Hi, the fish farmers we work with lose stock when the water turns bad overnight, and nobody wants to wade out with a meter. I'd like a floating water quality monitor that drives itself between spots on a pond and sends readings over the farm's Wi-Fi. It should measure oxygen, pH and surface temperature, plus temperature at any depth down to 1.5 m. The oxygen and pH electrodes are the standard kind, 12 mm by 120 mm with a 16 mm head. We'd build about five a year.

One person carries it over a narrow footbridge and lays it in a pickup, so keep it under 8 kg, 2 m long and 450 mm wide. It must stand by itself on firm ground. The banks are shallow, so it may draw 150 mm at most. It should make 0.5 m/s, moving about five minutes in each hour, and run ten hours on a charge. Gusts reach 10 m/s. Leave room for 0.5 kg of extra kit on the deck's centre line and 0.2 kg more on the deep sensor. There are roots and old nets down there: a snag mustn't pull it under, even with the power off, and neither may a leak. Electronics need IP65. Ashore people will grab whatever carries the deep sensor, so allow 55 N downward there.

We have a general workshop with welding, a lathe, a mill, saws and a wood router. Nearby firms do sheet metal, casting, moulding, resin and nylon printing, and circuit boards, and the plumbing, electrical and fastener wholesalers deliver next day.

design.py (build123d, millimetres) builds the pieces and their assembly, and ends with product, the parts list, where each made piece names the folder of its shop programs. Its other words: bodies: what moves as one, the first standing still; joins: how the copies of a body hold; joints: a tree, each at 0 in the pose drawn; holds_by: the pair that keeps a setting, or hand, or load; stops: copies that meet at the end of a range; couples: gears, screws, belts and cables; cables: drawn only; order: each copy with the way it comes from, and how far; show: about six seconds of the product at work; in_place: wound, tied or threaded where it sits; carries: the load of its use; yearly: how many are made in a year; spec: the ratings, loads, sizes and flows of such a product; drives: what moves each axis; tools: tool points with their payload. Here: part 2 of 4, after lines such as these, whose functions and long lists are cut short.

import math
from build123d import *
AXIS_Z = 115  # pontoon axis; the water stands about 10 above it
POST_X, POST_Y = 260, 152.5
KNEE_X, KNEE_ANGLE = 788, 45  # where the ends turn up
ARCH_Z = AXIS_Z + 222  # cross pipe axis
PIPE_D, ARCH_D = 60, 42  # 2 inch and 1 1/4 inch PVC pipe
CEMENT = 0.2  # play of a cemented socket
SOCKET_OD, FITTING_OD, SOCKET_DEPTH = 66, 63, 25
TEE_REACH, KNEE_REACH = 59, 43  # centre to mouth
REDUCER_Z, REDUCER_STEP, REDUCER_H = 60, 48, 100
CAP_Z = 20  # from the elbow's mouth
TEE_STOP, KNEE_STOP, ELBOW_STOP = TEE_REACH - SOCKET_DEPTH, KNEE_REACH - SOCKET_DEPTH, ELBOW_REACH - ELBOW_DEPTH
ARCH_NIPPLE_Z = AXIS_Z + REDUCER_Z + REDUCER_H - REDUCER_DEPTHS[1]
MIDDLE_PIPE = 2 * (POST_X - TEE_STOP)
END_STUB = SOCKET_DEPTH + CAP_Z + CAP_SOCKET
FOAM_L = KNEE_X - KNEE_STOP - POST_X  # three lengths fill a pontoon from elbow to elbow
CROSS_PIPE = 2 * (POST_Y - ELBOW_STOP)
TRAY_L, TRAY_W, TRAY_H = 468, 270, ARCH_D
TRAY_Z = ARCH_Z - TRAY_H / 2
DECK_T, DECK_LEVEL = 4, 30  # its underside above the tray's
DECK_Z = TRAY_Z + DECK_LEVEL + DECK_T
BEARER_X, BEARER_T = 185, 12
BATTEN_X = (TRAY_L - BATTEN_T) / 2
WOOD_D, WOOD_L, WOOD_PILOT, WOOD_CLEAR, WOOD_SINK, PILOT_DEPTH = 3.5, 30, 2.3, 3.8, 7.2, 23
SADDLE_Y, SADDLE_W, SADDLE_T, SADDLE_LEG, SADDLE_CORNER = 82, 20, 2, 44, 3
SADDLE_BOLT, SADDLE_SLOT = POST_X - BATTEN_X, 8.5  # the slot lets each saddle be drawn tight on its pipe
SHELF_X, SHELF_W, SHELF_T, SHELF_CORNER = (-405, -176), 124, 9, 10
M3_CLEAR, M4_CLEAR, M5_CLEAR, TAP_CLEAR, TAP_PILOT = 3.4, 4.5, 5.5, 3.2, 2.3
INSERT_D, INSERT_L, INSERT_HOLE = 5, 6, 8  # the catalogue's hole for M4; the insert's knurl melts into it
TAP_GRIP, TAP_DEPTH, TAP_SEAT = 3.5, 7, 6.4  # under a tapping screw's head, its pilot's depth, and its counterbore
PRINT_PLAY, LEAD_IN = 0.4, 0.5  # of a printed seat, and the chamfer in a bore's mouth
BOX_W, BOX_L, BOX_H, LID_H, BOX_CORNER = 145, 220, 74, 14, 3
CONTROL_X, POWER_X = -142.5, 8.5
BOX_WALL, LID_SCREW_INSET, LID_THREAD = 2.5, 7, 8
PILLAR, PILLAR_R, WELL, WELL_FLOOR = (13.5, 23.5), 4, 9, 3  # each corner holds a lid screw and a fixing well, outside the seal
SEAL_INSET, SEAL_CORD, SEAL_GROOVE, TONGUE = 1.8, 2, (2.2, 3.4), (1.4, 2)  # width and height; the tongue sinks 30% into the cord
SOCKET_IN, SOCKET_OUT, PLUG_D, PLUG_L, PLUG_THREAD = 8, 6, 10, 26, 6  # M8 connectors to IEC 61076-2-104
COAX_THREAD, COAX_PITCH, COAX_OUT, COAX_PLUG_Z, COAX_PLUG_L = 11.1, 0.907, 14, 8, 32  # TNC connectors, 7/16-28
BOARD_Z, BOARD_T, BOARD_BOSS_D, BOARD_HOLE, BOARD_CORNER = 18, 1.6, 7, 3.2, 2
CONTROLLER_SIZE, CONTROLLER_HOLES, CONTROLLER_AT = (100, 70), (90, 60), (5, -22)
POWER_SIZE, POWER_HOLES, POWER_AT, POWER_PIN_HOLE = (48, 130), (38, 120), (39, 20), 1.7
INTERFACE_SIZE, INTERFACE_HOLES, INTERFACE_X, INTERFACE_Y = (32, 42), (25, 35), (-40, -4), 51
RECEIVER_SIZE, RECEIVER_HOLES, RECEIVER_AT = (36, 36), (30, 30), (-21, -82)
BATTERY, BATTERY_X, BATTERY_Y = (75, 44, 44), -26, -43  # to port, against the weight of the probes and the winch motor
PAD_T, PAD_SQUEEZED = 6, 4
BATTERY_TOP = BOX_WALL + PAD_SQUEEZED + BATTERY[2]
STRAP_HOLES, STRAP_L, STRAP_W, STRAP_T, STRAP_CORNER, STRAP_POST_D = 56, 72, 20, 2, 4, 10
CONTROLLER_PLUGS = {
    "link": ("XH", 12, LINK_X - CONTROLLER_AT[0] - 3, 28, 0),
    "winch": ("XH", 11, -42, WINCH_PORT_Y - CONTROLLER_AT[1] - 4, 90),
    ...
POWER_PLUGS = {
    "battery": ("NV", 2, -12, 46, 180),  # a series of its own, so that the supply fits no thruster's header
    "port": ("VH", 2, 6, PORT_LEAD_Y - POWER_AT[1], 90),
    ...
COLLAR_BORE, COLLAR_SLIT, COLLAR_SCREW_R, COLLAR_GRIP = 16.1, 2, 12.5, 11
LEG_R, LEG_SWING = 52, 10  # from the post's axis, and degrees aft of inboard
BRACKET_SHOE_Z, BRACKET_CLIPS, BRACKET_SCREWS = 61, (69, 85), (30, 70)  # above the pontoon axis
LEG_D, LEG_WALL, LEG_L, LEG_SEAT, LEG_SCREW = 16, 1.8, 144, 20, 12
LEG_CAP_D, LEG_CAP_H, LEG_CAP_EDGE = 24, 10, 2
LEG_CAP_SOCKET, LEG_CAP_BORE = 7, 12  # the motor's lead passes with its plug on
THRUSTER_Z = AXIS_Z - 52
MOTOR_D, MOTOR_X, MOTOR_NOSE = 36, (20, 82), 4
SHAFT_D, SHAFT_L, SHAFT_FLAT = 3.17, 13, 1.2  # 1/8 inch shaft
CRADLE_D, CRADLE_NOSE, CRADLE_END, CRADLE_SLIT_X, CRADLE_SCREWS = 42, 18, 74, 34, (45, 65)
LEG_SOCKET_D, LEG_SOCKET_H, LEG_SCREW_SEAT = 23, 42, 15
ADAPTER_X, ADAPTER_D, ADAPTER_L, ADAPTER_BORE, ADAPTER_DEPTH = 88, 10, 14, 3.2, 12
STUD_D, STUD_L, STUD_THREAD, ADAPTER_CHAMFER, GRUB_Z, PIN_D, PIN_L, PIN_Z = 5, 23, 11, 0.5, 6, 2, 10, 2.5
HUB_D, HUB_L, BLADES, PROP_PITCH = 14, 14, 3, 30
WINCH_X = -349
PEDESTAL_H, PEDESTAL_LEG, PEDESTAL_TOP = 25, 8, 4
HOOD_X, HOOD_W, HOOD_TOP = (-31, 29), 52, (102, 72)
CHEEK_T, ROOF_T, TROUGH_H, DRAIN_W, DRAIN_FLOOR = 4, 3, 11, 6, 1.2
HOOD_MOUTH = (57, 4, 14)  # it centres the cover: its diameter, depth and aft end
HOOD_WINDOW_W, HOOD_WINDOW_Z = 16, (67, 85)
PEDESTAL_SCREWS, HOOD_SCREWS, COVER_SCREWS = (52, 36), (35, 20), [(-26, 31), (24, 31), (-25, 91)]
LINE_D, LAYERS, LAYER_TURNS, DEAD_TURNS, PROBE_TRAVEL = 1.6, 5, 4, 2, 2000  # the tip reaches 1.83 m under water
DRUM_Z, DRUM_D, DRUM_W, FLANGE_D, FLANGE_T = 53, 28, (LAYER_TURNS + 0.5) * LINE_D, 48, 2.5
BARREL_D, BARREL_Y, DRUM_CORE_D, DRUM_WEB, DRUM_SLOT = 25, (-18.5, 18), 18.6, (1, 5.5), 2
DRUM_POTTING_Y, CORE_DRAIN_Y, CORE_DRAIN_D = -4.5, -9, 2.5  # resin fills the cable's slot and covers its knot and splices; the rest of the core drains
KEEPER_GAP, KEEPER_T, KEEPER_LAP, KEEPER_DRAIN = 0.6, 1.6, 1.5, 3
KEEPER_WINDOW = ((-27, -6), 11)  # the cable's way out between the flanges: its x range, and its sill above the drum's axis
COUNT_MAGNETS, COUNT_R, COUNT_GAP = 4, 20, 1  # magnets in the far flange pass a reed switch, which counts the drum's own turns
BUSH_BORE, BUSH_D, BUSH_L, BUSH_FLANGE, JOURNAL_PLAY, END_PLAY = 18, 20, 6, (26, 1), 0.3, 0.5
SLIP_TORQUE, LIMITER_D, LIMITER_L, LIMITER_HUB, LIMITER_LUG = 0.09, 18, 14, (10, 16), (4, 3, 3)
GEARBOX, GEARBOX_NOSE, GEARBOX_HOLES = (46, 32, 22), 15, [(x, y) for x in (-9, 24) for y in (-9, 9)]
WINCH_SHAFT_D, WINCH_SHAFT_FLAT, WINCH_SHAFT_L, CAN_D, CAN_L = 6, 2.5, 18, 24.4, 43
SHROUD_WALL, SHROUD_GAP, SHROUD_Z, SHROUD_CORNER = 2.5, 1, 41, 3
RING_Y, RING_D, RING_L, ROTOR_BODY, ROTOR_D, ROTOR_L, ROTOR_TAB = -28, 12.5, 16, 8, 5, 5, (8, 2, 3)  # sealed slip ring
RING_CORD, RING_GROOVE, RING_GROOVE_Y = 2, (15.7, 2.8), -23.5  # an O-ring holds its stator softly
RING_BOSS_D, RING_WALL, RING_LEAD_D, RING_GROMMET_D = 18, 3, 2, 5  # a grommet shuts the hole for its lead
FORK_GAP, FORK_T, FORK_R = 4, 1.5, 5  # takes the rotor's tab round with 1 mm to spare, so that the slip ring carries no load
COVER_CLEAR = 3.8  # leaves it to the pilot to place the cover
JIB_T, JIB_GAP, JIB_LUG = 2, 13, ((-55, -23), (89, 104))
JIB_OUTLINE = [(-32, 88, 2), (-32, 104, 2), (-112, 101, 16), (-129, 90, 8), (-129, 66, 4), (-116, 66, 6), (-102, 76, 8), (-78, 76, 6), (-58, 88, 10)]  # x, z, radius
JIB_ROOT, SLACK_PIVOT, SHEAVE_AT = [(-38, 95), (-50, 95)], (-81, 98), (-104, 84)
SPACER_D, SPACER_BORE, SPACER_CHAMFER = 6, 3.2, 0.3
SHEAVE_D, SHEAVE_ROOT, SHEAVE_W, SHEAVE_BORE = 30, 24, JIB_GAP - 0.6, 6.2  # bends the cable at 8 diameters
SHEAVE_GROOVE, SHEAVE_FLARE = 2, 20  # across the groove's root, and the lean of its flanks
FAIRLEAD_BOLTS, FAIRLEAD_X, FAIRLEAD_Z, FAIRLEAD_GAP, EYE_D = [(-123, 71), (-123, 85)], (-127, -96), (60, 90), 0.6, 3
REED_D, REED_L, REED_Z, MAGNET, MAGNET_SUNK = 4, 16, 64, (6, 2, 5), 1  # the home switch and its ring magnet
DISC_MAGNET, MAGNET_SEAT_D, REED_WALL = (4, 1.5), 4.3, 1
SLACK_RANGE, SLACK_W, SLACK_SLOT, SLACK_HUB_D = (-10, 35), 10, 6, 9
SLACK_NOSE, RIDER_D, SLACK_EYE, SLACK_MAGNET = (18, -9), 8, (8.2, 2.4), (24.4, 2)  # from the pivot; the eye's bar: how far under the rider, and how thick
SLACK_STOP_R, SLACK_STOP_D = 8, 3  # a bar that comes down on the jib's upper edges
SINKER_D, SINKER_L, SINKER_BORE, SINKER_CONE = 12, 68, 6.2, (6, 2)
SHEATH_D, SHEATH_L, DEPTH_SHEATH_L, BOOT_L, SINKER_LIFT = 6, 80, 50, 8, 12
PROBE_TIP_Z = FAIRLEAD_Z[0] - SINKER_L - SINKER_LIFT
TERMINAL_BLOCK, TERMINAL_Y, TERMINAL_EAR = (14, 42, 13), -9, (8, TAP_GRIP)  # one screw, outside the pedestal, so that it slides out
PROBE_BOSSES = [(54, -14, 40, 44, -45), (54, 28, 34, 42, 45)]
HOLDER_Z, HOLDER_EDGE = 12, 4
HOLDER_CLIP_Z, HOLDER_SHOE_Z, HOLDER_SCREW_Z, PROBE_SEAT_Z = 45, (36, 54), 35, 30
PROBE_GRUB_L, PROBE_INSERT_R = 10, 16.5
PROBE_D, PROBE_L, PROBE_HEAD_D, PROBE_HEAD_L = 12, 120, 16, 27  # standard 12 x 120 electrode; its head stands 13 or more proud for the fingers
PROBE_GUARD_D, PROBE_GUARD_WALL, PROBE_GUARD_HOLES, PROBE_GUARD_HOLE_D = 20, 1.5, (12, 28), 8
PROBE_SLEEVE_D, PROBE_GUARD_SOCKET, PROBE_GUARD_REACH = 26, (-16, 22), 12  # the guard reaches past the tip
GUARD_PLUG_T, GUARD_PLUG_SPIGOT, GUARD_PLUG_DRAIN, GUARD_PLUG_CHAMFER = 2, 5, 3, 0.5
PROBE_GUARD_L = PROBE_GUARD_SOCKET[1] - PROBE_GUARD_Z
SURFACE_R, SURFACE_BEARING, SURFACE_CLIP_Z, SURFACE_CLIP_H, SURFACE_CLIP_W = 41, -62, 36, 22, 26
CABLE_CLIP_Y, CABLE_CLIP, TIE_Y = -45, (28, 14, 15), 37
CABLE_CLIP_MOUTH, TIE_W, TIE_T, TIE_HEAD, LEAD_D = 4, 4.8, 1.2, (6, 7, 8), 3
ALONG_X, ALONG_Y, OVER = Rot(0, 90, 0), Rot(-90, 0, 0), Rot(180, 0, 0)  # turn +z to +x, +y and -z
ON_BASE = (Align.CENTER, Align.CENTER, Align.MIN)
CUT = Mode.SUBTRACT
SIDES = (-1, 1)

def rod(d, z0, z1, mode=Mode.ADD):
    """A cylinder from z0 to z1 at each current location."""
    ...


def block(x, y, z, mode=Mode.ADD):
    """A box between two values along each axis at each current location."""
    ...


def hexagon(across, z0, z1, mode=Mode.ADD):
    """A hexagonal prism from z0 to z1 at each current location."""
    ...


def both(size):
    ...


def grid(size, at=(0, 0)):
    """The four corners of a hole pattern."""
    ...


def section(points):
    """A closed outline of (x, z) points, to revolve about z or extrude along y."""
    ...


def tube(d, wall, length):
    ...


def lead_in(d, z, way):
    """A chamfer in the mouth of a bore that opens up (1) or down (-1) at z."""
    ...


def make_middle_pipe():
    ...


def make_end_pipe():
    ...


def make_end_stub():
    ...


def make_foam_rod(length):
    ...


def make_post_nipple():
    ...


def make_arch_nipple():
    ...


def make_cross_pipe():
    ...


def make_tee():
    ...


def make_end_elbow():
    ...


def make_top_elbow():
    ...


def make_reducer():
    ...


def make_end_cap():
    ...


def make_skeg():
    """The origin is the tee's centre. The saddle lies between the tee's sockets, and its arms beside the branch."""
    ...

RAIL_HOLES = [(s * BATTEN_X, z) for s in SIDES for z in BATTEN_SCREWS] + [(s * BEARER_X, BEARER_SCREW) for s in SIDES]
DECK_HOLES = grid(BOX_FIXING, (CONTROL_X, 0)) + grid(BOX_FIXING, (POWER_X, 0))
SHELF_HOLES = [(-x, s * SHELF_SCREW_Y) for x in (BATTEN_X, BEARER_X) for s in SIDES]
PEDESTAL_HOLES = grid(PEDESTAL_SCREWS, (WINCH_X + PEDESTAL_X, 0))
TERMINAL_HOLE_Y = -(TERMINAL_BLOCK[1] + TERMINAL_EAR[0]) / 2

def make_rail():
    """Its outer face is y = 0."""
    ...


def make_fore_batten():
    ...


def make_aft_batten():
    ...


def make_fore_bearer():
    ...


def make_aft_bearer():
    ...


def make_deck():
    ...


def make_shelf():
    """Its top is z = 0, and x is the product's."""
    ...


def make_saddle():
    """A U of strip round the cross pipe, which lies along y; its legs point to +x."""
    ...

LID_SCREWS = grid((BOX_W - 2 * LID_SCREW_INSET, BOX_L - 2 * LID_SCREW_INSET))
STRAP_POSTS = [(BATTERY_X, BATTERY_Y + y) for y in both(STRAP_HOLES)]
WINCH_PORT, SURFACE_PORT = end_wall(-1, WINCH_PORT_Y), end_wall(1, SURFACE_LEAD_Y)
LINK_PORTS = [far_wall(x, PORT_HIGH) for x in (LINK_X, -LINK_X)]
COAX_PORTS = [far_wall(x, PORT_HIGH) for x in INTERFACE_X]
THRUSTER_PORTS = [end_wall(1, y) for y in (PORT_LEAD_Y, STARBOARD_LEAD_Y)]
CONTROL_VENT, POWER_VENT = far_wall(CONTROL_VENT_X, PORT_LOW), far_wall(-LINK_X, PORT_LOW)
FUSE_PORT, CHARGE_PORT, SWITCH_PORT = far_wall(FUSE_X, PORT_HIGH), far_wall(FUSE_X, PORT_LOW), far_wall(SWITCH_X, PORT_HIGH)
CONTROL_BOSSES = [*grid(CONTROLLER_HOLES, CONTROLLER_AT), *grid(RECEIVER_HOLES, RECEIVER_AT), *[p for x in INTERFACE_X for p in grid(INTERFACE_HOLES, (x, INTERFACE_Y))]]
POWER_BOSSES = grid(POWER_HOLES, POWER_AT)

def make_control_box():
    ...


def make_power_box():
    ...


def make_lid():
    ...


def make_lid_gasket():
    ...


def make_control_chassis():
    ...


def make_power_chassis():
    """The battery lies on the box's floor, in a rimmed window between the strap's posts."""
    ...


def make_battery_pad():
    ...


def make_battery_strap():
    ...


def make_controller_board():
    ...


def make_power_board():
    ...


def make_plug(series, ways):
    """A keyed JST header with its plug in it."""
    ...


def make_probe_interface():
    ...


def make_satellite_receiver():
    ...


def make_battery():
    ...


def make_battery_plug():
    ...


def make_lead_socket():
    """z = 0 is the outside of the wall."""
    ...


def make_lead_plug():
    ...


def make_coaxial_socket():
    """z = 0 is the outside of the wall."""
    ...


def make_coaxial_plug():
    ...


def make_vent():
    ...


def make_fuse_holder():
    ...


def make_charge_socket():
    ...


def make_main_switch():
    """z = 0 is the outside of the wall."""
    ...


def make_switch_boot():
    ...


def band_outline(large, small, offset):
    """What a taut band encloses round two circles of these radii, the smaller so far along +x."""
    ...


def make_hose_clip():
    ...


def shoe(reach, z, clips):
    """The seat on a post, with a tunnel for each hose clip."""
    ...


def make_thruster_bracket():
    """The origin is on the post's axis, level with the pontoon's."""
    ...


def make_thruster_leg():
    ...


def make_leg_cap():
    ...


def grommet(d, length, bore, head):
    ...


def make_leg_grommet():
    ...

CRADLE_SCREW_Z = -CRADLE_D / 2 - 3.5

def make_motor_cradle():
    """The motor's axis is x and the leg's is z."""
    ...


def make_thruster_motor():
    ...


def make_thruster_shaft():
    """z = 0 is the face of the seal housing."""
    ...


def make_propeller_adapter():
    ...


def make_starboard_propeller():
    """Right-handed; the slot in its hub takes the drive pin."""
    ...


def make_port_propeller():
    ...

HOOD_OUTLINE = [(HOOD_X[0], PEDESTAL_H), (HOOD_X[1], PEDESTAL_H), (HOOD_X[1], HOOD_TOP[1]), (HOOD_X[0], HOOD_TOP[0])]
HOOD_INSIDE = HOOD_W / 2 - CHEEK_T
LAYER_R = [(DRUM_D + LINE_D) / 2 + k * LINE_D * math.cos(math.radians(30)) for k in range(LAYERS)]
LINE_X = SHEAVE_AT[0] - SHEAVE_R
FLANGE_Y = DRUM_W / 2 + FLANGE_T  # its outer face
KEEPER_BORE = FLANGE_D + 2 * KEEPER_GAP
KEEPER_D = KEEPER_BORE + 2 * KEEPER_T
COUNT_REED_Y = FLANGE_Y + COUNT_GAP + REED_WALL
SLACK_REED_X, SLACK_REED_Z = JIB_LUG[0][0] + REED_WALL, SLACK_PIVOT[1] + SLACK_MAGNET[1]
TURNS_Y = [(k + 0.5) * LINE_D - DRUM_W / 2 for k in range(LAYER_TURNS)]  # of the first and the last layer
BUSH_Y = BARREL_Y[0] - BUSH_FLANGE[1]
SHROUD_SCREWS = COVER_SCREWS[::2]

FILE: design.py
def make_winch_hood():
    """The far cheek with the trough, the front wall, the roof and the lug for the jib."""
    roof = [(x, z - drop) for drop, ends in ((0, HOOD_OUTLINE[2:]), (ROOF_T, HOOD_OUTLINE[:1:-1])) for x, z in ends]
    slope, low = (HOOD_X[1] - HOOD_X[0]) / (HOOD_TOP[0] - HOOD_TOP[1]), HOOD_WINDOW_Z[1]
    beam = [(HOOD_X[0], low), (HOOD_X[0] + slope * (HOOD_TOP[0] - low), low), HOOD_OUTLINE[3]]  # carries the jib's moment to the cheek
    mouth, mouth_depth, mouth_end = HOOD_MOUTH
    with BuildPart() as part:
        extrude(Pos(0, HOOD_INSIDE, 0) * section(HOOD_OUTLINE), CHEEK_T, dir=(0, 1, 0))
        extrude(section(roof), HOOD_INSIDE, both=True)
        block(HOOD_X, both(2 * HOOD_INSIDE), (PEDESTAL_H, PEDESTAL_H + TROUGH_H))
        block((HOOD_X[0], HOOD_X[0] + ROOF_T), both(2 * HOOD_INSIDE), (PEDESTAL_H, HOOD_TOP[0] - 2))
        block((HOOD_X[0], HOOD_X[0] + ROOF_T), both(HOOD_WINDOW_W), HOOD_WINDOW_Z, CUT)  # the hoisting cable's way out
        extrude(section(beam), HOOD_INSIDE, both=True)
        block(JIB_LUG[0], both(JIB_GAP), JIB_LUG[1])
        with BuildSketch(Plane.XZ.offset(HOOD_INSIDE)):  # the mouth; open aft, so that a driver reaches the gearbox screws
            with Locations((0, DRUM_Z)):
                Circle(mouth / 2)
            with Locations((mouth_end, DRUM_Z)):
                Rectangle(mouth, mouth, align=(Align.MIN, Align.CENTER), mode=CUT)
            with Locations((0, PEDESTAL_H)):
                Rectangle(mouth, mouth, align=(Align.CENTER, Align.MAX), mode=CUT)
        extrude(amount=-mouth_depth)
        with Locations(Pos(0, 0, DRUM_Z) * ALONG_Y):
            rod(KEEPER_D + JOURNAL_PLAY, *both(2 * HOOD_INSIDE), CUT)
            lead_in(KEEPER_D + JOURNAL_PLAY, -HOOD_INSIDE, -1)
            rod(WINCH_SHAFT_D + 2, 0, HOOD_W / 2, CUT)
            with Locations(*GEARBOX_HOLES):
                rod(M3_CLEAR, HOOD_INSIDE, HOOD_W / 2, CUT)
        with Locations(*[Pos(x, -HOOD_INSIDE, z) * ALONG_Y for x, z in COVER_SCREWS]):
            rod(TAP_PILOT, 0, TAP_DEPTH, CUT)
        with Locations(*[Pos(x, HOOD_W / 2, z) * ALONG_Y for x, z in SHROUD_SCREWS]):
            rod(TAP_PILOT, -TAP_DEPTH, 0, CUT)
        with Locations(*[Pos(x, 0, z) * ALONG_Y for x, z in JIB_ROOT]):
            rod(M3_CLEAR, *both(JIB_GAP), CUT)
        with Locations(*grid(HOOD_SCREWS)):
            rod(TAP_PILOT, PEDESTAL_H, PEDESTAL_H + TAP_DEPTH, CUT)
        block((-DRAIN_W / 2, HOOD_X[1]), both(DRAIN_W), (PEDESTAL_H + DRAIN_FLOOR, PEDESTAL_H + TROUGH_H), CUT)  # drains aft
        with Locations(Pos(0, 0, DRUM_Z - COUNT_R) * ALONG_Y):  # holds the drum's reed switch
            rod(REED_D + PRINT_PLAY + 2 * REED_WALL, COUNT_REED_Y - REED_WALL, HOOD_INSIDE)
            rod(REED_D + PRINT_PLAY, COUNT_REED_Y, HOOD_W / 2, CUT)
        with Locations(Pos(0, 0, SLACK_REED_Z) * ALONG_X):  # holds the slack arm's
            rod(REED_D + PRINT_PLAY, SLACK_REED_X, JIB_LUG[0][1] + 1, CUT)
    return part.part


def make_winch_cover():
    """The near cheek with the keeper, which is also its pilot. Its boss is the drum's outer journal, and the slip ring lies inside it."""
    journal_end = BUSH_Y + BUSH_L + END_PLAY
    with BuildPart() as part:
        extrude(Pos(0, -HOOD_W / 2, 0) * section(HOOD_OUTLINE), CHEEK_T, dir=(0, 1, 0))
        with Locations(Pos(0, 0, DRUM_Z) * ALONG_Y):
            rod(BUSH_FLANGE[0], -HOOD_INSIDE, BUSH_Y - END_PLAY)
            rod(BUSH_BORE - JOURNAL_PLAY, -HOOD_INSIDE, journal_end)
            chamfer(part.edges().sort_by(Axis.Y)[-1], 0.5)
            rod(RING_BOSS_D, RING_Y - RING_WALL, -HOOD_W / 2)
            fillet(part.edges().sort_by(Axis.Y)[0], 1.5)
            add(Pos(0, 0, -HOOD_INSIDE) * tube(KEEPER_D, KEEPER_T, HOOD_INSIDE + FLANGE_Y + KEEPER_LAP))
            lead_in(KEEPER_BORE, FLANGE_Y + KEEPER_LAP, 1)
            rod(RING_D + PRINT_PLAY, RING_Y, journal_end, CUT)
            lead_in(RING_D + PRINT_PLAY, journal_end, 1)
            rod(RING_GROOVE[0], *[RING_GROOVE_Y + y for y in both(RING_GROOVE[1])], CUT)
            rod(RING_GROMMET_D, RING_Y - RING_WALL, RING_Y, CUT)
        with Locations((0, 0, DRUM_Z)):
            block(KEEPER_WINDOW[0], both(DRUM_W), (KEEPER_WINDOW[1], KEEPER_D / 2), CUT)
            rod(KEEPER_DRAIN, -KEEPER_D / 2 - 1, 0, CUT)
        with Locations(*[Pos(x, -HOOD_W / 2, z) * ALONG_Y for x, z in COVER_SCREWS]):
            rod(COVER_CLEAR, 0, CHEEK_T, CUT)
            rod(TAP_SEAT, 0, CHEEK_T - TAP_GRIP, CUT)
    return part.part


def make_ring_grommet():
    return grommet(RING_GROMMET_D + 0.3, RING_WALL - 0.2, RING_LEAD_D, (RING_GROMMET_D + 3, 1))


def make_motor_shroud():
    """Keeps rain and spray off the winch motor; it is open below."""
    face, wall = HOOD_W / 2, SHROUD_WALL
    x = (-GEARBOX_NOSE - SHROUD_GAP, GEARBOX[0] - GEARBOX_NOSE + CAN_L + SHROUD_GAP)
    y = (face - SHROUD_GAP, face + CAN_D + SHROUD_GAP)
    top = DRUM_Z + GEARBOX[1] / 2 + SHROUD_GAP
    with BuildPart() as part:
        block((x[0] - wall, x[1] + wall), (y[0] - wall, y[1] + wall), (SHROUD_Z, top + wall))
        fillet(part.edges().group_by(Axis.Z)[-1], SHROUD_CORNER)
        block((HOOD_X[0], HOOD_X[1] + SHROUD_GAP), (0, face), (0, HOOD_TOP[0]), CUT)
        extrude(Pos(0, face, 0) * section(HOOD_OUTLINE), TAP_GRIP, dir=(0, 1, 0))
        block(x, y, (0, top), CUT)
        with Locations(*[Pos(a, face, z) * ALONG_Y for a, z in SHROUD_SCREWS]):
            rod(TAP_CLEAR, 0, TAP_GRIP, CUT)
    return part.part


def cable_slot():
    """The arc along which the cable curves from the drum's bed into its core, where its aramid is knotted."""
    with BuildSketch(Plane.XY.offset(-DRUM_W / 2)) as sketch:
        with Locations((-LAYER_R[0] / 2, 0)):
            Circle((LAYER_R[0] + DRUM_SLOT) / 2)
            Circle((LAYER_R[0] - DRUM_SLOT) / 2, mode=CUT)
        split(bisect_by=Plane.XZ)
    return sketch.sketch


def make_drum():
    """It runs on the cover's journal at -z and on the torque limiter at +z, whose lugs drive it."""
    lug_l, lug_w, lug_h = LIMITER_LUG
    with BuildPart() as part:
        rod(BARREL_D, *BARREL_Y)
        rod(DRUM_D, *both(DRUM_W))
        with Locations(*[(0, 0, z) for z in both(DRUM_W + FLANGE_T)]):
            rod(FLANGE_D, *both(FLANGE_T))
        chamfer(part.edges().filter_by(GeomType.CIRCLE).group_by(SortBy.RADIUS)[-1], 0.3)
        rod(DRUM_CORE_D, BARREL_Y[0], DRUM_WEB[0], CUT)
        rod(BUSH_D, BARREL_Y[0], BUSH_Y + BUSH_L, CUT)
        lead_in(BUSH_D, BARREL_Y[0], -1)
        rod(LIMITER_D + JOURNAL_PLAY, DRUM_WEB[1], BARREL_Y[1], CUT)
        lead_in(LIMITER_D + JOURNAL_PLAY, BARREL_Y[1], 1)
        with Locations(*[(0, y, DRUM_WEB[1]) for y in both(LIMITER_D - lug_l - 2)]):
            block(both(lug_w + PRINT_PLAY), both(lug_l + 2 * PRINT_PLAY), (-lug_h - PRINT_PLAY, 0), CUT)
        with Locations(*[(0, y, 0) for y in both(FORK_GAP + FORK_T)]):  # the fork for the slip ring's tab
            block((FORK_R, DRUM_CORE_D / 2 + 1), both(FORK_T), (RING_Y + RING_L + 1, DRUM_WEB[0]))
        extrude(cable_slot(), DRUM_SLOT, dir=(0, 0, 1), mode=CUT)
        with Locations(Pos(0, 0, CORE_DRAIN_Y) * ALONG_Y):
            rod(CORE_DRAIN_D, *both(DRUM_D), CUT)
        with PolarLocations(COUNT_R, COUNT_MAGNETS):
            rod(MAGNET_SEAT_D, FLANGE_Y - DISC_MAGNET[1], FLANGE_Y, CUT)
    return part.part


def make_drum_potting():
    """The resin in the drum's slot and core, with the cable and the slip ring's leads in it."""
    level = (DRUM_SLOT - DRUM_W) / 2
    with BuildPart() as part:
        extrude(cable_slot(), DRUM_SLOT, dir=(0, 0, 1))
        rod(DRUM_D - 0.2, *both(DRUM_W), Mode.INTERSECT)
        rod(DRUM_CORE_D, DRUM_POTTING_Y, DRUM_WEB[0])
        add(make_drum(), mode=CUT)
        with BuildSketch(Plane.XZ):
            with Locations((-LAYER_R[0], level)):
                Circle(LINE_D / 2)
        revolve(axis=Axis((-LAYER_R[0] / 2, 0, 0), (0, 0, 1)), revolution_arc=180, mode=CUT)
        rod(RING_LEAD_D, DRUM_POTTING_Y, level + RING_LEAD_D / 2, CUT)
    return part.part


def make_disc_magnet():
    with BuildPart() as part:
        rod(DISC_MAGNET[0], -DISC_MAGNET[1], 0)
    return part.part


def make_drum_bush():
    with BuildPart() as part:
        rod(BUSH_FLANGE[0], 0, BUSH_FLANGE[1])
        rod(BUSH_D, 0, BUSH_L)
        rod(BUSH_BORE, 0, BUSH_L, CUT)
    return part.part


def make_limiter_case():
    """z = 0 is the face with the lugs."""
    lug_l, lug_w, lug_h = LIMITER_LUG
    with BuildPart() as part:
        rod(LIMITER_D, 0, LIMITER_L)
        chamfer(part.edges().filter_by(GeomType.CIRCLE), 0.5)
        rod(LIMITER_HUB[0] + 0.06, 1, LIMITER_L, CUT)
        with Locations(*[(0, y, 0) for y in both(LIMITER_D - lug_l - 2)]):
            block(both(lug_w), both(lug_l), (-lug_h, 0))
    return part.part


def make_limiter_hub():
    with BuildPart() as part:
        with BuildSketch(Plane.XY.offset(1.2)):  # 6 mm D shaft
            Circle(WINCH_SHAFT_D / 2 + 0.02)
            with Locations((WINCH_SHAFT_FLAT + 0.02, 0)):
                Rectangle(WINCH_SHAFT_D, WINCH_SHAFT_D, align=(Align.MIN, Align.CENTER), mode=CUT)
        rod(LIMITER_HUB[0], 1.2, LIMITER_HUB[1])
        extrude(amount=LIMITER_HUB[1], mode=CUT)
    return part.part


def make_wound_cable():
    with BuildPart() as part:
        with BuildSketch(Plane.XZ):
            with Locations((DRUM_D / 2, 0)):
                Rectangle(LAYER_R[-1] - DRUM_D / 2, DRUM_W - 0.02, align=(Align.MIN, Align.CENTER))
            with Locations(*[(LAYER_R[-1], y) for y in TURNS_Y]):
                Circle(LINE_D / 2 - 0.05)
        revolve(axis=Axis.Z)
    return part.part


def make_winch_motor():
    """The mounting face is z = 0; the shaft points to -z, the motor's can to +x."""
    length, width, height = GEARBOX
    with BuildPart() as part:
        block((-GEARBOX_NOSE, length - GEARBOX_NOSE), both(width), (0, height))
        fillet(part.edges().filter_by(Axis.Z), 2)
        with Locations(Pos(length - GEARBOX_NOSE, 0, CAN_D / 2) * ALONG_X):
            rod(CAN_D, 0, CAN_L)
        rod(WINCH_SHAFT_D + 0.06, 0, height - 2, CUT)
        with Locations(*GEARBOX_HOLES):
            rod(3, 0, 6, CUT)
    return part.part


def make_winch_shaft():
    with BuildPart() as part:
        rod(WINCH_SHAFT_D, -WINCH_SHAFT_L, GEARBOX[2] - 3)
        block((WINCH_SHAFT_FLAT, WINCH_SHAFT_D), both(WINCH_SHAFT_D), (-WINCH_SHAFT_L, -3), CUT)
    return part.part


def make_slip_ring_stator():
    with BuildPart() as part:
        rod(RING_D, 0, RING_L)
        rod(ROTOR_D + 0.06, 2, RING_L, CUT)
        rod(ROTOR_BODY + 0.06, 2, RING_L - 2, CUT)
    return part.part


def make_slip_ring_rotor():
    with BuildPart() as part:
        rod(ROTOR_BODY, 2.1, RING_L - 2.1)
        rod(ROTOR_D, RING_L - 2.1, RING_L + ROTOR_L)
        block((0, ROTOR_TAB[0]), both(ROTOR_TAB[1]), (RING_L + ROTOR_L - ROTOR_TAB[2], RING_L + ROTOR_L))
    return part.part


JIB_HOLES = [*JIB_ROOT, SLACK_PIVOT, SHEAVE_AT, *FAIRLEAD_BOLTS]


def make_jib_plate():
    with BuildPart() as part:
        with BuildSketch() as sketch:
            Polygon(*[(x, z) for x, z, _ in JIB_OUTLINE], align=None)
            for x, z, radius in JIB_OUTLINE:
                fillet(sketch.vertices().sort_by_distance((x, z, 0))[0], radius)
            with Locations(*JIB_HOLES):
                Circle(TAP_CLEAR / 2, mode=CUT)
        extrude(amount=JIB_T)
    return part.part


def make_jib_spacer():
    with BuildPart() as part:
        rod(SPACER_D, 0, JIB_GAP)
        chamfer(part.edges().filter_by(GeomType.CIRCLE), SPACER_CHAMFER)
        rod(SPACER_BORE, 0, JIB_GAP, CUT)
    return part.part


def make_sheave():
    r, flare = SHEAVE_GROOVE / 2, math.radians(SHEAVE_FLARE)
    x, z, out = SHEAVE_ROOT / 2 + r - r * math.sin(flare), r * math.cos(flare), SHEAVE_D / 2
    with BuildPart() as part:
        with BuildSketch(Plane.XZ):
            with Locations((SHEAVE_BORE / 2, 0)):
                Rectangle((SHEAVE_D - SHEAVE_BORE) / 2, SHEAVE_W, align=(Align.MIN, Align.CENTER))
            with Locations((SHEAVE_ROOT / 2 + r, 0)):
                Circle(r, mode=CUT)
            lip = z + (out - x) * math.tan(flare)
            Polygon((x, -z), (out, -lip), (out, lip), (x, z), align=None, mode=CUT)
        revolve(axis=Axis.Z)
    return part.part


def slack_stop():
    """Where the stop bar lies from the pivot while the arm is up."""
    (x0, z0, _), (x1, z1, _) = JIB_OUTLINE[1:3]
    slope = math.atan2(z0 - z1, x0 - x1)
    edge = (z1 - SLACK_PIVOT[1]) * math.cos(slope) + (SLACK_PIVOT[0] - x1) * math.sin(slope)
    angle = slope + math.asin((edge + SLACK_STOP_D / 2) / SLACK_STOP_R) + math.radians(SLACK_RANGE[1])
    return SLACK_STOP_R * math.cos(angle), SLACK_STOP_R * math.sin(angle)


def make_slack_arm():
    """The origin is its pivot. The cable runs between its cheeks, under the rider and over the eye's bar."""
    hub, (x, z), (face, level), (below, bar), (stop_x, stop_z) = SLACK_HUB_D / 2, SLACK_NOSE, SLACK_MAGNET, SLACK_EYE, slack_stop()
    top, foot, neck = level + MAGNET_SEAT_D / 2 + 1, z - below - bar, SLACK_STOP_D / 2 - 0.2
    with BuildPart() as part:
        with BuildSketch(Plane.XZ) as sketch:
            Polygon((0, -hub), (x - RIDER_D, z), (x - bar, foot), (x + bar, foot), (face - 0.5, z), (face, level - hub), (face, top), (hub, top),
                    (stop_x + neck, stop_z), (stop_x - neck, stop_z), (-hub / 2, 0), align=None)
            fillet(sketch.vertices().group_by(Axis.Y)[0], bar / 2)
        extrude(amount=SLACK_W / 2, both=True)
        extrude(section([(0, -hub), (x, z), (face, z), (face, foot), (0, foot)]), SLACK_SLOT / 2, both=True, mode=CUT)
        with Locations(ALONG_Y):
            rod(SLACK_HUB_D, *both(JIB_GAP - 2 * PRINT_PLAY))
            rod(SPACER_D + PRINT_PLAY, *both(JIB_GAP), CUT)
        with Locations(Pos(stop_x, 0, stop_z) * ALONG_Y):
            rod(SLACK_STOP_D, *both(JIB_GAP + 2 * JIB_T))
        with Locations(Pos(x, 0, z - below) * ALONG_Y):
            rod(bar, *both(SLACK_SLOT))
        with Locations(Pos(x, 0, z) * ALONG_Y):
            rod(RIDER_D + JOURNAL_PLAY, *both(SLACK_W), CUT)
        with Locations(Pos(face, 0, level) * ALONG_X):
            rod(MAGNET_SEAT_D, -DISC_MAGNET[1], 0, CUT)
    return part.part


def make_rider():
    """The slack arm's weight, and the face that the cable slides on."""
    with BuildPart() as part:
        rod(RIDER_D, 0, SLACK_W)
        chamfer(part.edges().filter_by(GeomType.CIRCLE), RIDER_D / 10)
    return part.part


def make_fairlead():
    """Between the jib's plates: it keeps the cable on the sheave, holds the home switch, and its underside stops the sinker."""
    with BuildPart() as part:
        with BuildSketch(Plane.XZ) as sketch:
            with Locations((FAIRLEAD_X[0], FAIRLEAD_Z[0])):
                Rectangle(FAIRLEAD_X[1] - FAIRLEAD_X[0], FAIRLEAD_Z[1] - FAIRLEAD_Z[0], align=(Align.MIN, Align.MIN))
            fillet(sketch.vertices(), 2)
            with Locations(SHEAVE_AT):
                Circle(SHEAVE_D / 2 + FAIRLEAD_GAP, mode=CUT)
            with Locations(*FAIRLEAD_BOLTS):
                Circle(M3_CLEAR / 2, mode=CUT)
        extrude(amount=JIB_GAP / 2, both=True)
        with Locations((LINE_X, 0, 0)):
            rod(EYE_D, FAIRLEAD_Z[0], SHEAVE_AT[1] - EYE_D, CUT)
            lead_in(EYE_D, FAIRLEAD_Z[0], -1)
        with Locations(Pos(FAIRLEAD_X[1], 0, REED_Z) * ALONG_X):
            rod(REED_D + PRINT_PLAY, -REED_L, 0, CUT)
    return part.part


def make_reed_switch():
    with BuildPart() as part:
        rod(REED_D, -REED_L, 0)
    return part.part


def make_home_magnet():
    d, bore, height = MAGNET
    return tube(d, (d - bore) / 2, height)


POTTING_Z = (DEPTH_SHEATH_L + BOOT_L, SINKER_LIFT + SINKER_L - MAGNET_SUNK - MAGNET[2])


def make_potting():
    """It anchors the cable in the sinker, so that no pull reaches the sensor's seal."""
    return tube(SINKER_BORE - 0.04, (SINKER_BORE - LINE_D) / 2 - 0.1, POTTING_Z[1] - POTTING_Z[0])


def make_sinker():
    r, (length, drop) = SINKER_D / 2, SINKER_CONE
    with BuildPart() as part:
        revolve(section([(SINKER_BORE / 2, 0), (r - drop, 0), (r, length), (r, SINKER_L - length), (r - drop, SINKER_L), (SINKER_BORE / 2, SINKER_L)]), Axis.Z)
    return part.part


def make_temperature_probe(length):
    with BuildPart() as part:
        rod(SHEATH_D, 0, length)
        fillet(part.edges().sort_by(Axis.Z)[0], 2)
        with Locations((0, 0, length)):
            Cone(SHEATH_D / 2, 1.8, BOOT_L, align=ON_BASE)
    return part.part


def make_terminal_block():
    width, length, height = TERMINAL_BLOCK
    with BuildPart() as part:
        block(both(width), both(length), (0, height))
        with GridLocations(3, 3.3, 4, 12):
            rod(1.8, height - 3, height, CUT)
        with Locations((0, TERMINAL_HOLE_Y, 0)):
            block(both(width), both(TERMINAL_EAR[0]), (0, TERMINAL_EAR[1]))
            rod(TAP_CLEAR, 0, TERMINAL_EAR[1], CUT)
    return part.part


# Fixed probes

def make_probe_holder():
    """The origin is on the post's axis, level with the pontoon's; +x is inboard."""
    with BuildPart() as part:
        for x, y, d, top, _ in PROBE_BOSSES:
            with BuildPart() as boss:
                with Locations((x, y, 0)):
                    rod(d, HOLDER_Z, top)
                    fillet(boss.edges().sort_by(Axis.Z)[-1], HOLDER_EDGE)
                    rod(PROBE_SLEEVE_D, PROBE_GUARD_SOCKET[0], HOLDER_Z)
        (x, fore, *_), (_, aft, *_) = PROBE_BOSSES
        block((x - 14, x + 4), (fore, aft), (HOLDER_Z, HOLDER_SHOE_Z[0] + 2))
        shoe(x - 10, HOLDER_SHOE_Z, [HOLDER_CLIP_Z])
        for x, y, d, top, bearing in PROBE_BOSSES:
            with Locations(Pos(x, y, 0) * Rot(0, 0, bearing)):
                rod(PROBE_HEAD_D + PRINT_PLAY, PROBE_SEAT_Z, top, CUT)
                lead_in(PROBE_HEAD_D + PRINT_PLAY, top, 1)
                rod(PROBE_D + 0.6, HOLDER_Z, top, CUT)
                rod(PROBE_GUARD_D + PRINT_PLAY, *PROBE_GUARD_SOCKET, CUT)
                lead_in(PROBE_GUARD_D + PRINT_PLAY, PROBE_GUARD_SOCKET[0], -1)
                with Locations(Pos(0, 0, HOLDER_SCREW_Z) * ALONG_X):
                    rod(M4_CLEAR, 0, d / 2, CUT)
                    rod(INSERT_D, PROBE_INSERT_R - INSERT_L - 1, d / 2, CUT)
    return part.part


def make_probe_guard():
    with BuildPart() as part:
        add(tube(PROBE_GUARD_D, PROBE_GUARD_WALL, PROBE_GUARD_L))
        with Locations(Pos(0, 0, PROBE_GUARD_HOLES[0]) * ALONG_X, Pos(0, 0, PROBE_GUARD_HOLES[1]) * ALONG_Y):
            rod(PROBE_GUARD_HOLE_D, *both(2 * PROBE_GUARD_D), CUT)
    return part.part


GUARD_PLUG_D = PROBE_GUARD_D - 2 * PROBE_GUARD_WALL - CEMENT


def make_guard_plug():
    """It shuts the guard's end against stones and mud."""
    with BuildPart() as part:
        rod(PROBE_GUARD_D, -GUARD_PLUG_T, 0)
        rod(GUARD_PLUG_D, 0, GUARD_PLUG_SPIGOT)
        chamfer(part.edges().sort_by(Axis.Z)[-1], GUARD_PLUG_CHAMFER)
        rod(GUARD_PLUG_DRAIN, -GUARD_PLUG_T, GUARD_PLUG_SPIGOT, CUT)
    return part.part


def make_electrode(tip_radius):
    """z = 0 is the shoulder under its head."""
    with BuildPart() as part:
        rod(PROBE_D, -PROBE_L, 0)
        fillet(part.edges().sort_by(Axis.Z)[0], tip_radius)
        rod(PROBE_HEAD_D, 0, PROBE_HEAD_L)
        chamfer(part.edges().sort_by(Axis.Z)[-1], 1.5)
    return part.part


def make_sensor_clip():
    """The origin is on the post's axis."""
    with BuildPart() as part:
        block((SOCKET_OD / 2 - 4, SURFACE_R + 7), both(SURFACE_CLIP_W), (0, SURFACE_CLIP_H))
        fillet(part.edges().filter_by(Axis.Z).group_by(Axis.X)[-1], 3)
        rod(SOCKET_OD, 0, SURFACE_CLIP_H, CUT)
        with Locations((SURFACE_R, 0, 0)):
            rod(SHEATH_D + PRINT_PLAY, 0, SURFACE_CLIP_H, CUT)
            lead_in(SHEATH_D + PRINT_PLAY, SURFACE_CLIP_H, 1)
            with Locations(Pos(0, 0, SURFACE_CLIP_H / 2) * ALONG_Y):
                rod(M4_CLEAR, 0, SURFACE_CLIP_W / 2, CUT)
                rod(INSERT_D, SURFACE_CLIP_W / 2 - INSERT_HOLE, SURFACE_CLIP_W / 2, CUT)
    return part.part


def make_cable_clip():
    """It sits on top of the cross pipe, which lies along y. The leads are pressed in through its mouth."""
    width, length, height = CABLE_CLIP
    top = ARCH_D / 2 + height
    with BuildPart() as part:
        with BuildSketch(Plane.XZ) as sketch:
            with Locations((0, top)):
                Rectangle(width, top - ARCH_D / 4, align=(Align.CENTER, Align.MAX))
            fillet(sketch.vertices().group_by(Axis.Y)[-1], 8)
            Circle(ARCH_D / 2, mode=CUT)
            with Locations((0, top - height / 2)):
                SlotOverall(18, 8, mode=CUT)
                Rectangle(CABLE_CLIP_MOUTH, height, align=(Align.CENTER, Align.MIN), mode=CUT)
        extrude(amount=length / 2, both=True)
    return part.part


def make_cable_tie():
    """Round the cross pipe and a lead on its +x side."""
    inside, outside = (band_outline(ARCH_D / 2 + grow, LEAD_D / 2 + grow, (ARCH_D + LEAD_D) / 2) for grow in (0, TIE_T))
    with BuildPart() as part:
        extrude(outside - inside, TIE_W / 2, both=True)
        with Locations((ARCH_D / 2 + LEAD_D + TIE_T / 2, 0, 0)):
            Box(*TIE_HEAD, align=(Align.MIN, Align.CENTER, Align.CENTER))
    return part.part


# Standard fasteners

def make_screw(d, length, head_d, head_h, top_d, drive):
    """A head that stands on z = 0 and narrows to top_d. drive: across the hexagon socket, or None for a cross recess."""
    with BuildPart() as part:
        revolve(section([(0, -length), (0.38 * d, -length), (d / 2, -length + 0.12 * d), (d / 2, 0), (head_d / 2, 0), (head_d / 2, 0.4 * head_h), (top_d / 2, head_h), (0, head_h)]), Axis.Z)
        recess(d, head_h, drive)
    return part.part


def make_countersunk_screw(d, length, head_d, drive):
    with BuildPart() as part:
        tip = [(0.38 * d, -length), (d / 2, -length + 0.12 * d)] if drive else [(0.05 * d, -length), (d / 2, -length + 1.2 * d)]
        revolve(section([(0, -length), *tip, (d / 2, (d - head_d) / 2), (head_d / 2, 0), (0, 0)]), Axis.Z)
        recess(d, 0, drive)
    return part.part


def recess(d, top, drive):
    if drive:
        hexagon(drive, top - 0.42 * d, top, CUT)
    else:
        with PolarLocations(0, 2, angular_range=180):
            block(both(0.9 * d), both(0.22 * d), (top - 0.42 * d, top), CUT)


def make_set_screw(d, length):
    with BuildPart() as part:
        rod(d, -length, 0)
        chamfer(part.edges().sort_by(Axis.Z)[0], 0.12 * d)
        recess(d, 0, d / 2)
    return part.part


def make_nut(d, across, height, collar_h=0):
    with BuildPart() as part:
        hexagon(across, 0, height)
        if collar_h:
            rod(0.93 * across, height, height + collar_h)
        rod(d, 0, height + collar_h, CUT)
    return part.part


def make_insert():
    with BuildPart() as part:
        rod(INSERT_D, -INSERT_L, 0)
        rod(4, -INSERT_L, 0, CUT)
    return part.part


def make_drive_pin():
    with BuildPart() as part:
        rod(PIN_D, 0, PIN_L)
    return part.part


# Places. Copies run port before starboard, and fore before aft.

POSTS = [Pos(a * POST_X, s * POST_Y, AXIS_Z) for s in SIDES for a in SIDES]
OUTWARD = [Pos(0, s * POST_Y, AXIS_Z) * Rot(0, 0, 90 - 90 * a) for s in SIDES for a in SIDES]  # +x runs to a pontoon's end
END_MOUTHS = [p * Pos(KNEE_X, 0, 0) * Rot(0, 90 - KNEE_ANGLE, 0) * Pos(0, 0, KNEE_REACH) for p in OUTWARD]
RAILS = [Rot(0, 0, turn) * Pos(0, -TRAY_W / 2, TRAY_Z) for turn in (0, 180)]
SADDLES = [Pos(a * POST_X, s * SADDLE_Y, ARCH_Z) * Rot(0, 0, 90 + 90 * a) for a in SIDES for s in SIDES]
BOXES = CONTROL, POWER = [Pos(x, 0, DECK_Z) for x in (CONTROL_X, POWER_X)]
CONTROLLER_BOARD, POWER_BOARD = CONTROL * Pos(*CONTROLLER_AT, BOARD_Z), POWER * Pos(*POWER_AT, BOARD_Z)
SOCKETS = {
    "Winch": [CONTROL * WINCH_PORT], "Coaxial": [CONTROL * p for p in COAX_PORTS], "Link": [box * p for box, p in zip(BOXES, LINK_PORTS)],
    "Thruster": [POWER * p for p in THRUSTER_PORTS], "Surface": [POWER * SURFACE_PORT],
}
PANEL_PARTS = [(kind, n, p) for kind, places in SOCKETS.items() for n, p in enumerate(places, 1)]
PLUGGED = Pos(0, 0, SOCKET_OUT)
VENTS = [CONTROL * CONTROL_VENT, POWER * POWER_VENT]

INSIDE_WALL = Pos(0, 0, -BOX_WALL) * OVER
BRACKETS = [Pos(POST_X, s * POST_Y, AXIS_Z) * Rot(0, 0, -s * (90 - LEG_SWING)) for s in SIDES]
LEG_X, LEG_Y = POST_X + LEG_R * math.sin(math.radians(LEG_SWING)), POST_Y - LEG_R * math.cos(math.radians(LEG_SWING))
THRUSTERS = [Pos(LEG_X, s * LEG_Y, THRUSTER_Z) for s in SIDES]
ADAPTERS = [p * Pos(ADAPTER_X, 0, 0) * Rot(0, 90, 180) for p in THRUSTERS]
HOLDER = POSTS[2] * Rot(0, 0, -90)
PROBE_AXES = [HOLDER * Pos(x, y, 0) * Rot(0, 0, bearing) for x, y, _, _, bearing in PROBE_BOSSES]
SURFACE = POSTS[1] * Rot(0, 0, SURFACE_BEARING)
SURFACE_TIP_Z = SURFACE_CLIP_Z + SURFACE_CLIP_H - SHEATH_L
HOSE_CLIPS = [p * Pos(0, 0, z) * Rot(90 - 90 * s, 0, 0) for s, p in zip(SIDES, BRACKETS) for z in BRACKET_CLIPS] + [HOLDER * Pos(0, 0, HOLDER_CLIP_Z)]
CLAMPS = [  # the middle of each clamp screw; z points to its nut
    *[p * Pos(LEG_R + COLLAR_SCREW_R, 0, z) * ALONG_Y for p in BRACKETS for z in BRACKET_SCREWS],
    *[p * Pos(x, 0, CRADLE_SCREW_Z) * ALONG_Y for p in THRUSTERS for x in CRADLE_SCREWS],
]
PROBE_LOCKS = [  # z runs out from a probe's axis along its set screw; then how far out its skin and the insert's mouth lie
    *[(p * Pos(0, 0, HOLDER_SCREW_Z) * ALONG_X, PROBE_HEAD_D / 2, PROBE_INSERT_R) for p in PROBE_AXES],
    (SURFACE * Pos(SURFACE_R, 0, SURFACE_CLIP_Z + SURFACE_CLIP_H / 2) * ALONG_Y, SHEATH_D / 2, SURFACE_CLIP_W / 2 - 0.5),
]
WINCH = Pos(WINCH_X, 0, TRAY_Z)
DRUM = WINCH * Pos(0, 0, DRUM_Z) * ALONG_Y
JIB_BOLTS = [WINCH * Pos(x, 0, z) * ALONG_Y for x, z in JIB_HOLES]
SHEAVE = WINCH * Pos(SHEAVE_AT[0], 0, SHEAVE_AT[1]) * ALONG_Y
DEPTH_PROBE = WINCH * Pos(LINE_X, 0, PROBE_TIP_Z)
HOME_SWITCH = WINCH * Pos(FAIRLEAD_X[1], 0, REED_Z) * ALONG_X
SLACK_ARM = WINCH * Pos(SLACK_PIVOT[0], 0, SLACK_PIVOT[1])
SLACK_SWITCH = WINCH * Pos(SLACK_REED_X + REED_L, 0, SLACK_REED_Z) * ALONG_X
DRUM_SWITCH = DRUM * Pos(0, COUNT_R, COUNT_REED_Y + REED_L)
PLUGS = {
    (name, use): (f"{series}{ways}", board * Pos(x, y, BOARD_T) * Rot(0, 0, turn))
    for name, board, plugs in (("controller", CONTROLLER_BOARD, CONTROLLER_PLUGS), ("power", POWER_BOARD, POWER_PLUGS))
    for use, (series, ways, x, y, turn) in plugs.items()
}


def plugs(kind):
    return [place for k, place in PLUGS.values() if k == kind]


if __name__ == "__main__":
    middle_pipe, end_pipe, cross_pipe = make_middle_pipe(), make_end_pipe(), make_cross_pipe()
    tee, end_elbow, top_elbow, reducer = make_tee(), make_end_elbow(), make_top_elbow(), make_reducer()
    post_nipple, arch_nipple = make_post_nipple(), make_arch_nipple()
    end_stub, end_cap, skeg = make_end_stub(), make_end_cap(), make_skeg()
    pontoon_foam, end_foam = make_foam_rod(FOAM_L), make_foam_rod(END_STUB)
    reed_switch, disc_magnet = make_reed_switch(), make_disc_magnet()
    rail, saddle, lid, lid_gasket = make_rail(), make_saddle(), make_lid(), make_lid_gasket()
    vent, insert, interface = make_vent(), make_insert(), make_probe_interface()
    lead_socket, lead_plug, coaxial_socket, coaxial_plug = make_lead_socket(), make_lead_plug(), make_coaxial_socket(), make_coaxial_plug()
    bracket, hose_clip, leg, leg_cap = make_thruster_bracket(), make_hose_clip(), make_thruster_leg(), make_leg_cap()
    cradle, motor, shaft, adapter = make_motor_cradle(), make_thruster_motor(), make_thruster_shaft(), make_propeller_adapter()
    jib_plate, jib_spacer, probe_guard, guard_plug = make_jib_plate(), make_jib_spacer(), make_probe_guard(), make_guard_plug()
    wood_screw, lid_screw = make_countersunk_screw(WOOD_D, WOOD_L, 7, None), make_countersunk_screw(4, 20, 9, 2.5)
    saddle_bolt, box_screw = make_screw(5, 55, 9.5, 2.75, 4.5, 3), make_screw(4, 16, 7.6, 2.2, 3.6, 2.5)
    strap_screw, tapping_screw = make_screw(4, 8, 7.6, 2.2, 3.6, 2.5), make_screw(2.9, 9.5, 5.5, 2.4, 3.6, None)
    clamp_screw, jib_screw, gearbox_screw = (make_screw(3, length, 5.5, 3, 5.4, 2.5) for length in (16, 22, 8))
    m3_nut, m4_nut, m5_nut = make_nut(3, 5.5, 2.4, 1.6), make_nut(4, 7, 3.2, 1.8), make_nut(5, 8, 4.7, 1.5)
    gland_nut, panel_nut = make_nut(12, 17, 5), make_nut(12, 15, 3)
    m4_washer, m5_washer = tube(9, 2.35, 0.8), tube(10, 2.35, 1)
    adapter_grub, probe_grub, drive_pin = make_set_screw(3, 4), make_set_screw(4, PROBE_GRUB_L), make_drive_pin()
    assembly = Compound(children=[
        *[Pos(-MIDDLE_PIPE / 2, s * POST_Y, AXIS_Z) * ALONG_X * middle_pipe for s in SIDES],  # Middle pipe
        *[p * tee for p in POSTS],  # Tee
        *[p * Pos(POST_X + TEE_STOP, 0, 0) * ALONG_X * end_pipe for p in OUTWARD],  # End pipe
        *[p * Pos(KNEE_X, 0, 0) * end_elbow for p in OUTWARD],  # End elbow
        *[p * Pos(0, 0, -SOCKET_DEPTH) * end_stub for p in END_MOUTHS],  # End stub
        *[p * Pos(0, 0, CAP_Z) * end_cap for p in END_MOUTHS],  # End cap
        *[p * Pos(POST_X, 0, 0) * ALONG_X * pontoon_foam for p in OUTWARD],  # Pontoon foam
        *[Pos(-FOAM_L / 2, s * POST_Y, AXIS_Z) * ALONG_X * pontoon_foam for s in SIDES],  # Pontoon foam
        *[p * Pos(0, 0, -SOCKET_DEPTH) * end_foam for p in END_MOUTHS],  # End foam
        *[p * skeg for p in POSTS],  # Skeg
        *[p * Pos(0, 0, TEE_STOP) * post_nipple for p in POSTS],  # Post nipple
        *[p * Pos(0, 0, REDUCER_Z) * reducer for p in POSTS],  # Reducer
        *[p * Pos(0, 0, ARCH_NIPPLE_Z - AXIS_Z) * arch_nipple for p in POSTS],  # Arch nipple
        *[Pos(a * POST_X, s * POST_Y, ARCH_Z) * Rot(0, 0, 90 * s) * OVER * top_elbow for s in SIDES for a in SIDES],  # Top elbow
        *[Pos(a * POST_X, -CROSS_PIPE / 2, ARCH_Z) * ALONG_Y * cross_pipe for a in SIDES],  # Cross pipe
        Pos(0, 0, DECK_Z - DECK_T) * make_deck(),  # Deck-1
        *[p * rail for p in RAILS],  # Rail
        Pos(-BATTEN_X, 0, TRAY_Z) * Rot(0, 0, -90) * make_fore_batten(),  # Fore batten-1
        Pos(BATTEN_X, 0, TRAY_Z) * Rot(0, 0, 90) * make_aft_batten(),  # Aft batten-1
        Pos(-BEARER_X, 0, TRAY_Z) * Rot(0, 0, 90) * make_fore_bearer(),  # Fore bearer-1
        Pos(BEARER_X, 0, TRAY_Z) * Rot(0, 0, 90) * make_aft_bearer(),  # Aft bearer-1
        *[p * Pos(x, 0, z) * Rot(90, 0, 0) * wood_screw for p in RAILS for x, z in RAIL_HOLES],  # Wood screw
        *[Pos(x, y, TRAY_Z - SHELF_T) * OVER * wood_screw for x, y in SHELF_HOLES + PEDESTAL_HOLES],  # Wood screw
        Pos(0, 0, TRAY_Z) * make_shelf(),  # Shelf-1
        *[p * saddle for p in SADDLES],  # Saddle
        *[p * Pos(SADDLE_BOLT, 0, ARCH_D / 2 + SADDLE_T) * saddle_bolt for p in SADDLES],  # Saddle bolt
        *[p * Pos(SADDLE_BOLT, 0, -ARCH_D / 2 - SADDLE_T) * OVER * m5_nut for p in SADDLES],  # Lock nut M5
        CONTROL * make_control_box(),  # Control box-1
        POWER * make_power_box(),  # Power box-1
        *[p * Pos(0, 0, BOX_H + SEAL_GROOVE[1] - SEAL_CORD) * lid_gasket for p in BOXES],  # Lid gasket
        *[p * Pos(0, 0, BOX_H) * lid for p in BOXES],  # Lid
        *[p * Pos(x, y, BOX_H + LID_H) * lid_screw for p in BOXES for x, y in LID_SCREWS],  # Lid screw
        *[Pos(x, y, DECK_Z + WELL_FLOOR) * box_screw for x, y in DECK_HOLES],  # Box screw
        *[Pos(x, y, DECK_Z - DECK_T) * OVER * m4_washer for x, y in DECK_HOLES],  # Washer M4
        *[Pos(x, y, DECK_Z - DECK_T - 0.8) * OVER * m4_nut for x, y in DECK_HOLES],  # Lock nut M4
        CONTROL * make_control_chassis(),  # Control chassis-1
        POWER * make_power_chassis(),  # Power chassis-1
        *[POWER * Pos(x, y, BATTERY_TOP) * insert for x, y in STRAP_POSTS],  # Insert
        *[p * lead_socket for p in SOCKETS["Winch"]],  # Winch socket
        *[p * lead_socket for p in SOCKETS["Link"]],  # Link socket
        *[p * lead_socket for p in SOCKETS["Thruster"]],  # Thruster socket
        *[p * lead_socket for p in SOCKETS["Surface"]],  # Surface socket
        *[p * coaxial_socket for p in SOCKETS["Coaxial"]],  # Coaxial socket
        *[p * PLUGGED * lead_plug for p in SOCKETS["Winch"]],  # Winch plug
        *[p * PLUGGED * lead_plug for p in SOCKETS["Link"]],  # Link plug
        *[p * PLUGGED * lead_plug for p in SOCKETS["Thruster"]],  # Thruster plug
        *[p * PLUGGED * lead_plug for p in SOCKETS["Surface"]],  # Surface plug
        *[p * Pos(0, 0, COAX_PLUG_Z) * coaxial_plug for p in SOCKETS["Coaxial"]],  # Coaxial plug
        *[p * vent for p in VENTS],  # Vent
        *[p * INSIDE_WALL * gland_nut for p in VENTS],  # Gland nut
        POWER * FUSE_PORT * make_fuse_holder(),  # Fuse holder-1
        POWER * CHARGE_PORT * make_charge_socket(),  # Charge socket-1
        *[POWER * p * INSIDE_WALL * panel_nut for p in (FUSE_PORT, CHARGE_PORT)],  # Panel nut
        *[p * INSIDE_WALL * panel_nut for _, _, p in PANEL_PARTS],  # Panel nut
        POWER * SWITCH_PORT * make_main_switch(),  # Main switch-1
        POWER * SWITCH_PORT * make_switch_boot(),  # Switch boot-1
        POWER * Pos(BATTERY_X, BATTERY_Y, BOX_WALL) * make_battery_pad(),  # Battery pad-1
        POWER * Pos(BATTERY_X, BATTERY_Y, BOX_WALL + PAD_SQUEEZED) * make_battery(),  # Battery-1
        POWER * Pos(BATTERY_X, BATTERY_Y, BATTERY_TOP + STRAP_T) * Rot(0, 0, 90) * make_battery_plug(),  # Battery plug-1
        POWER * Pos(BATTERY_X, BATTERY_Y, BATTERY_TOP) * make_battery_strap(),  # Battery strap-1
        *[POWER * Pos(x, y, BATTERY_TOP + STRAP_T) * strap_screw for x, y in STRAP_POSTS],  # Strap screw
        CONTROLLER_BOARD * make_controller_board(),  # Controller board-1
        POWER_BOARD * make_power_board(),  # Power board-1
        CONTROL * Pos(INTERFACE_X[0], INTERFACE_Y, BOARD_Z) * interface,  # Oxygen interface-1
        CONTROL * Pos(INTERFACE_X[1], INTERFACE_Y, BOARD_Z) * interface,  # pH interface-1
        CONTROL * Pos(*RECEIVER_AT, BOARD_Z) * make_satellite_receiver(),  # Satellite receiver-1
        *[p * make_plug("NV", 2) for p in plugs("NV2")],  # Plug NV2
        *[p * make_plug("VH", 2) for p in plugs("VH2")],  # Plug VH2
        *[p * make_plug("XH", 3) for p in plugs("XH3")],  # Plug XH3
        *[p * make_plug("XH", 6) for p in plugs("XH6")],  # Plug XH6
        *[p * make_plug("XH", 11) for p in plugs("XH11")],  # Plug XH11
        *[p * make_plug("XH", 12) for p in plugs("XH12")],  # Plug XH12
        *[p * Pos(x, y, BOARD_Z + BOARD_T) * tapping_screw for p, bosses in zip(BOXES, (CONTROL_BOSSES, POWER_BOSSES)) for x, y in bosses],  # Tapping screw
        *[p * bracket for p in BRACKETS],  # Thruster bracket
        *[p * hose_clip for p in HOSE_CLIPS],  # Hose clip
        *[p * Pos(0, 0, LEG_SEAT) * leg for p in THRUSTERS],  # Thruster leg
        *[p * Pos(0, 0, LEG_SEAT + LEG_L - LEG_CAP_SOCKET) * leg_cap for p in THRUSTERS],  # Leg cap
        *[p * Pos(0, 0, LEG_SEAT + LEG_L - LEG_CAP_SOCKET + LEG_CAP_H) * make_leg_grommet() for p in THRUSTERS],  # Leg grommet
        *[p * Pos(-LEG_SCREW_SEAT, 0, LEG_SEAT + LEG_SCREW) * Rot(0, -90, 0) * tapping_screw for p in THRUSTERS],  # Tapping screw
        *[p * cradle for p in THRUSTERS],  # Motor cradle
        *[p * Pos(MOTOR_X[0], 0, 0) * ALONG_X * motor for p in THRUSTERS],  # Thruster motor
        *[p * Pos(0, 0, MOTOR_X[1] + MOTOR_NOSE - ADAPTER_X) * shaft for p in ADAPTERS],  # Thruster shaft
        *[p * adapter for p in ADAPTERS],  # Propeller adapter
        *[p * Pos(SHAFT_FLAT + 4, 0, GRUB_Z) * ALONG_X * adapter_grub for p in ADAPTERS],  # Adapter set screw
        *[p * Pos(-PIN_L / 2, 0, ADAPTER_L + PIN_Z) * ALONG_X * drive_pin for p in ADAPTERS],  # Drive pin
        ADAPTERS[0] * Pos(0, 0, ADAPTER_L) * make_port_propeller(),  # Port propeller-1
        ADAPTERS[1] * Pos(0, 0, ADAPTER_L) * make_starboard_propeller(),  # Starboard propeller-1
        *[p * Pos(0, 0, ADAPTER_L + HUB_L) * m5_washer for p in ADAPTERS],  # Washer M5
        *[p * Pos(0, 0, ADAPTER_L + HUB_L + 1) * m5_nut for p in ADAPTERS],  # Lock nut M5
        *[p * Pos(0, 0, -COLLAR_GRIP / 2) * OVER * clamp_screw for p in CLAMPS],  # Clamp screw
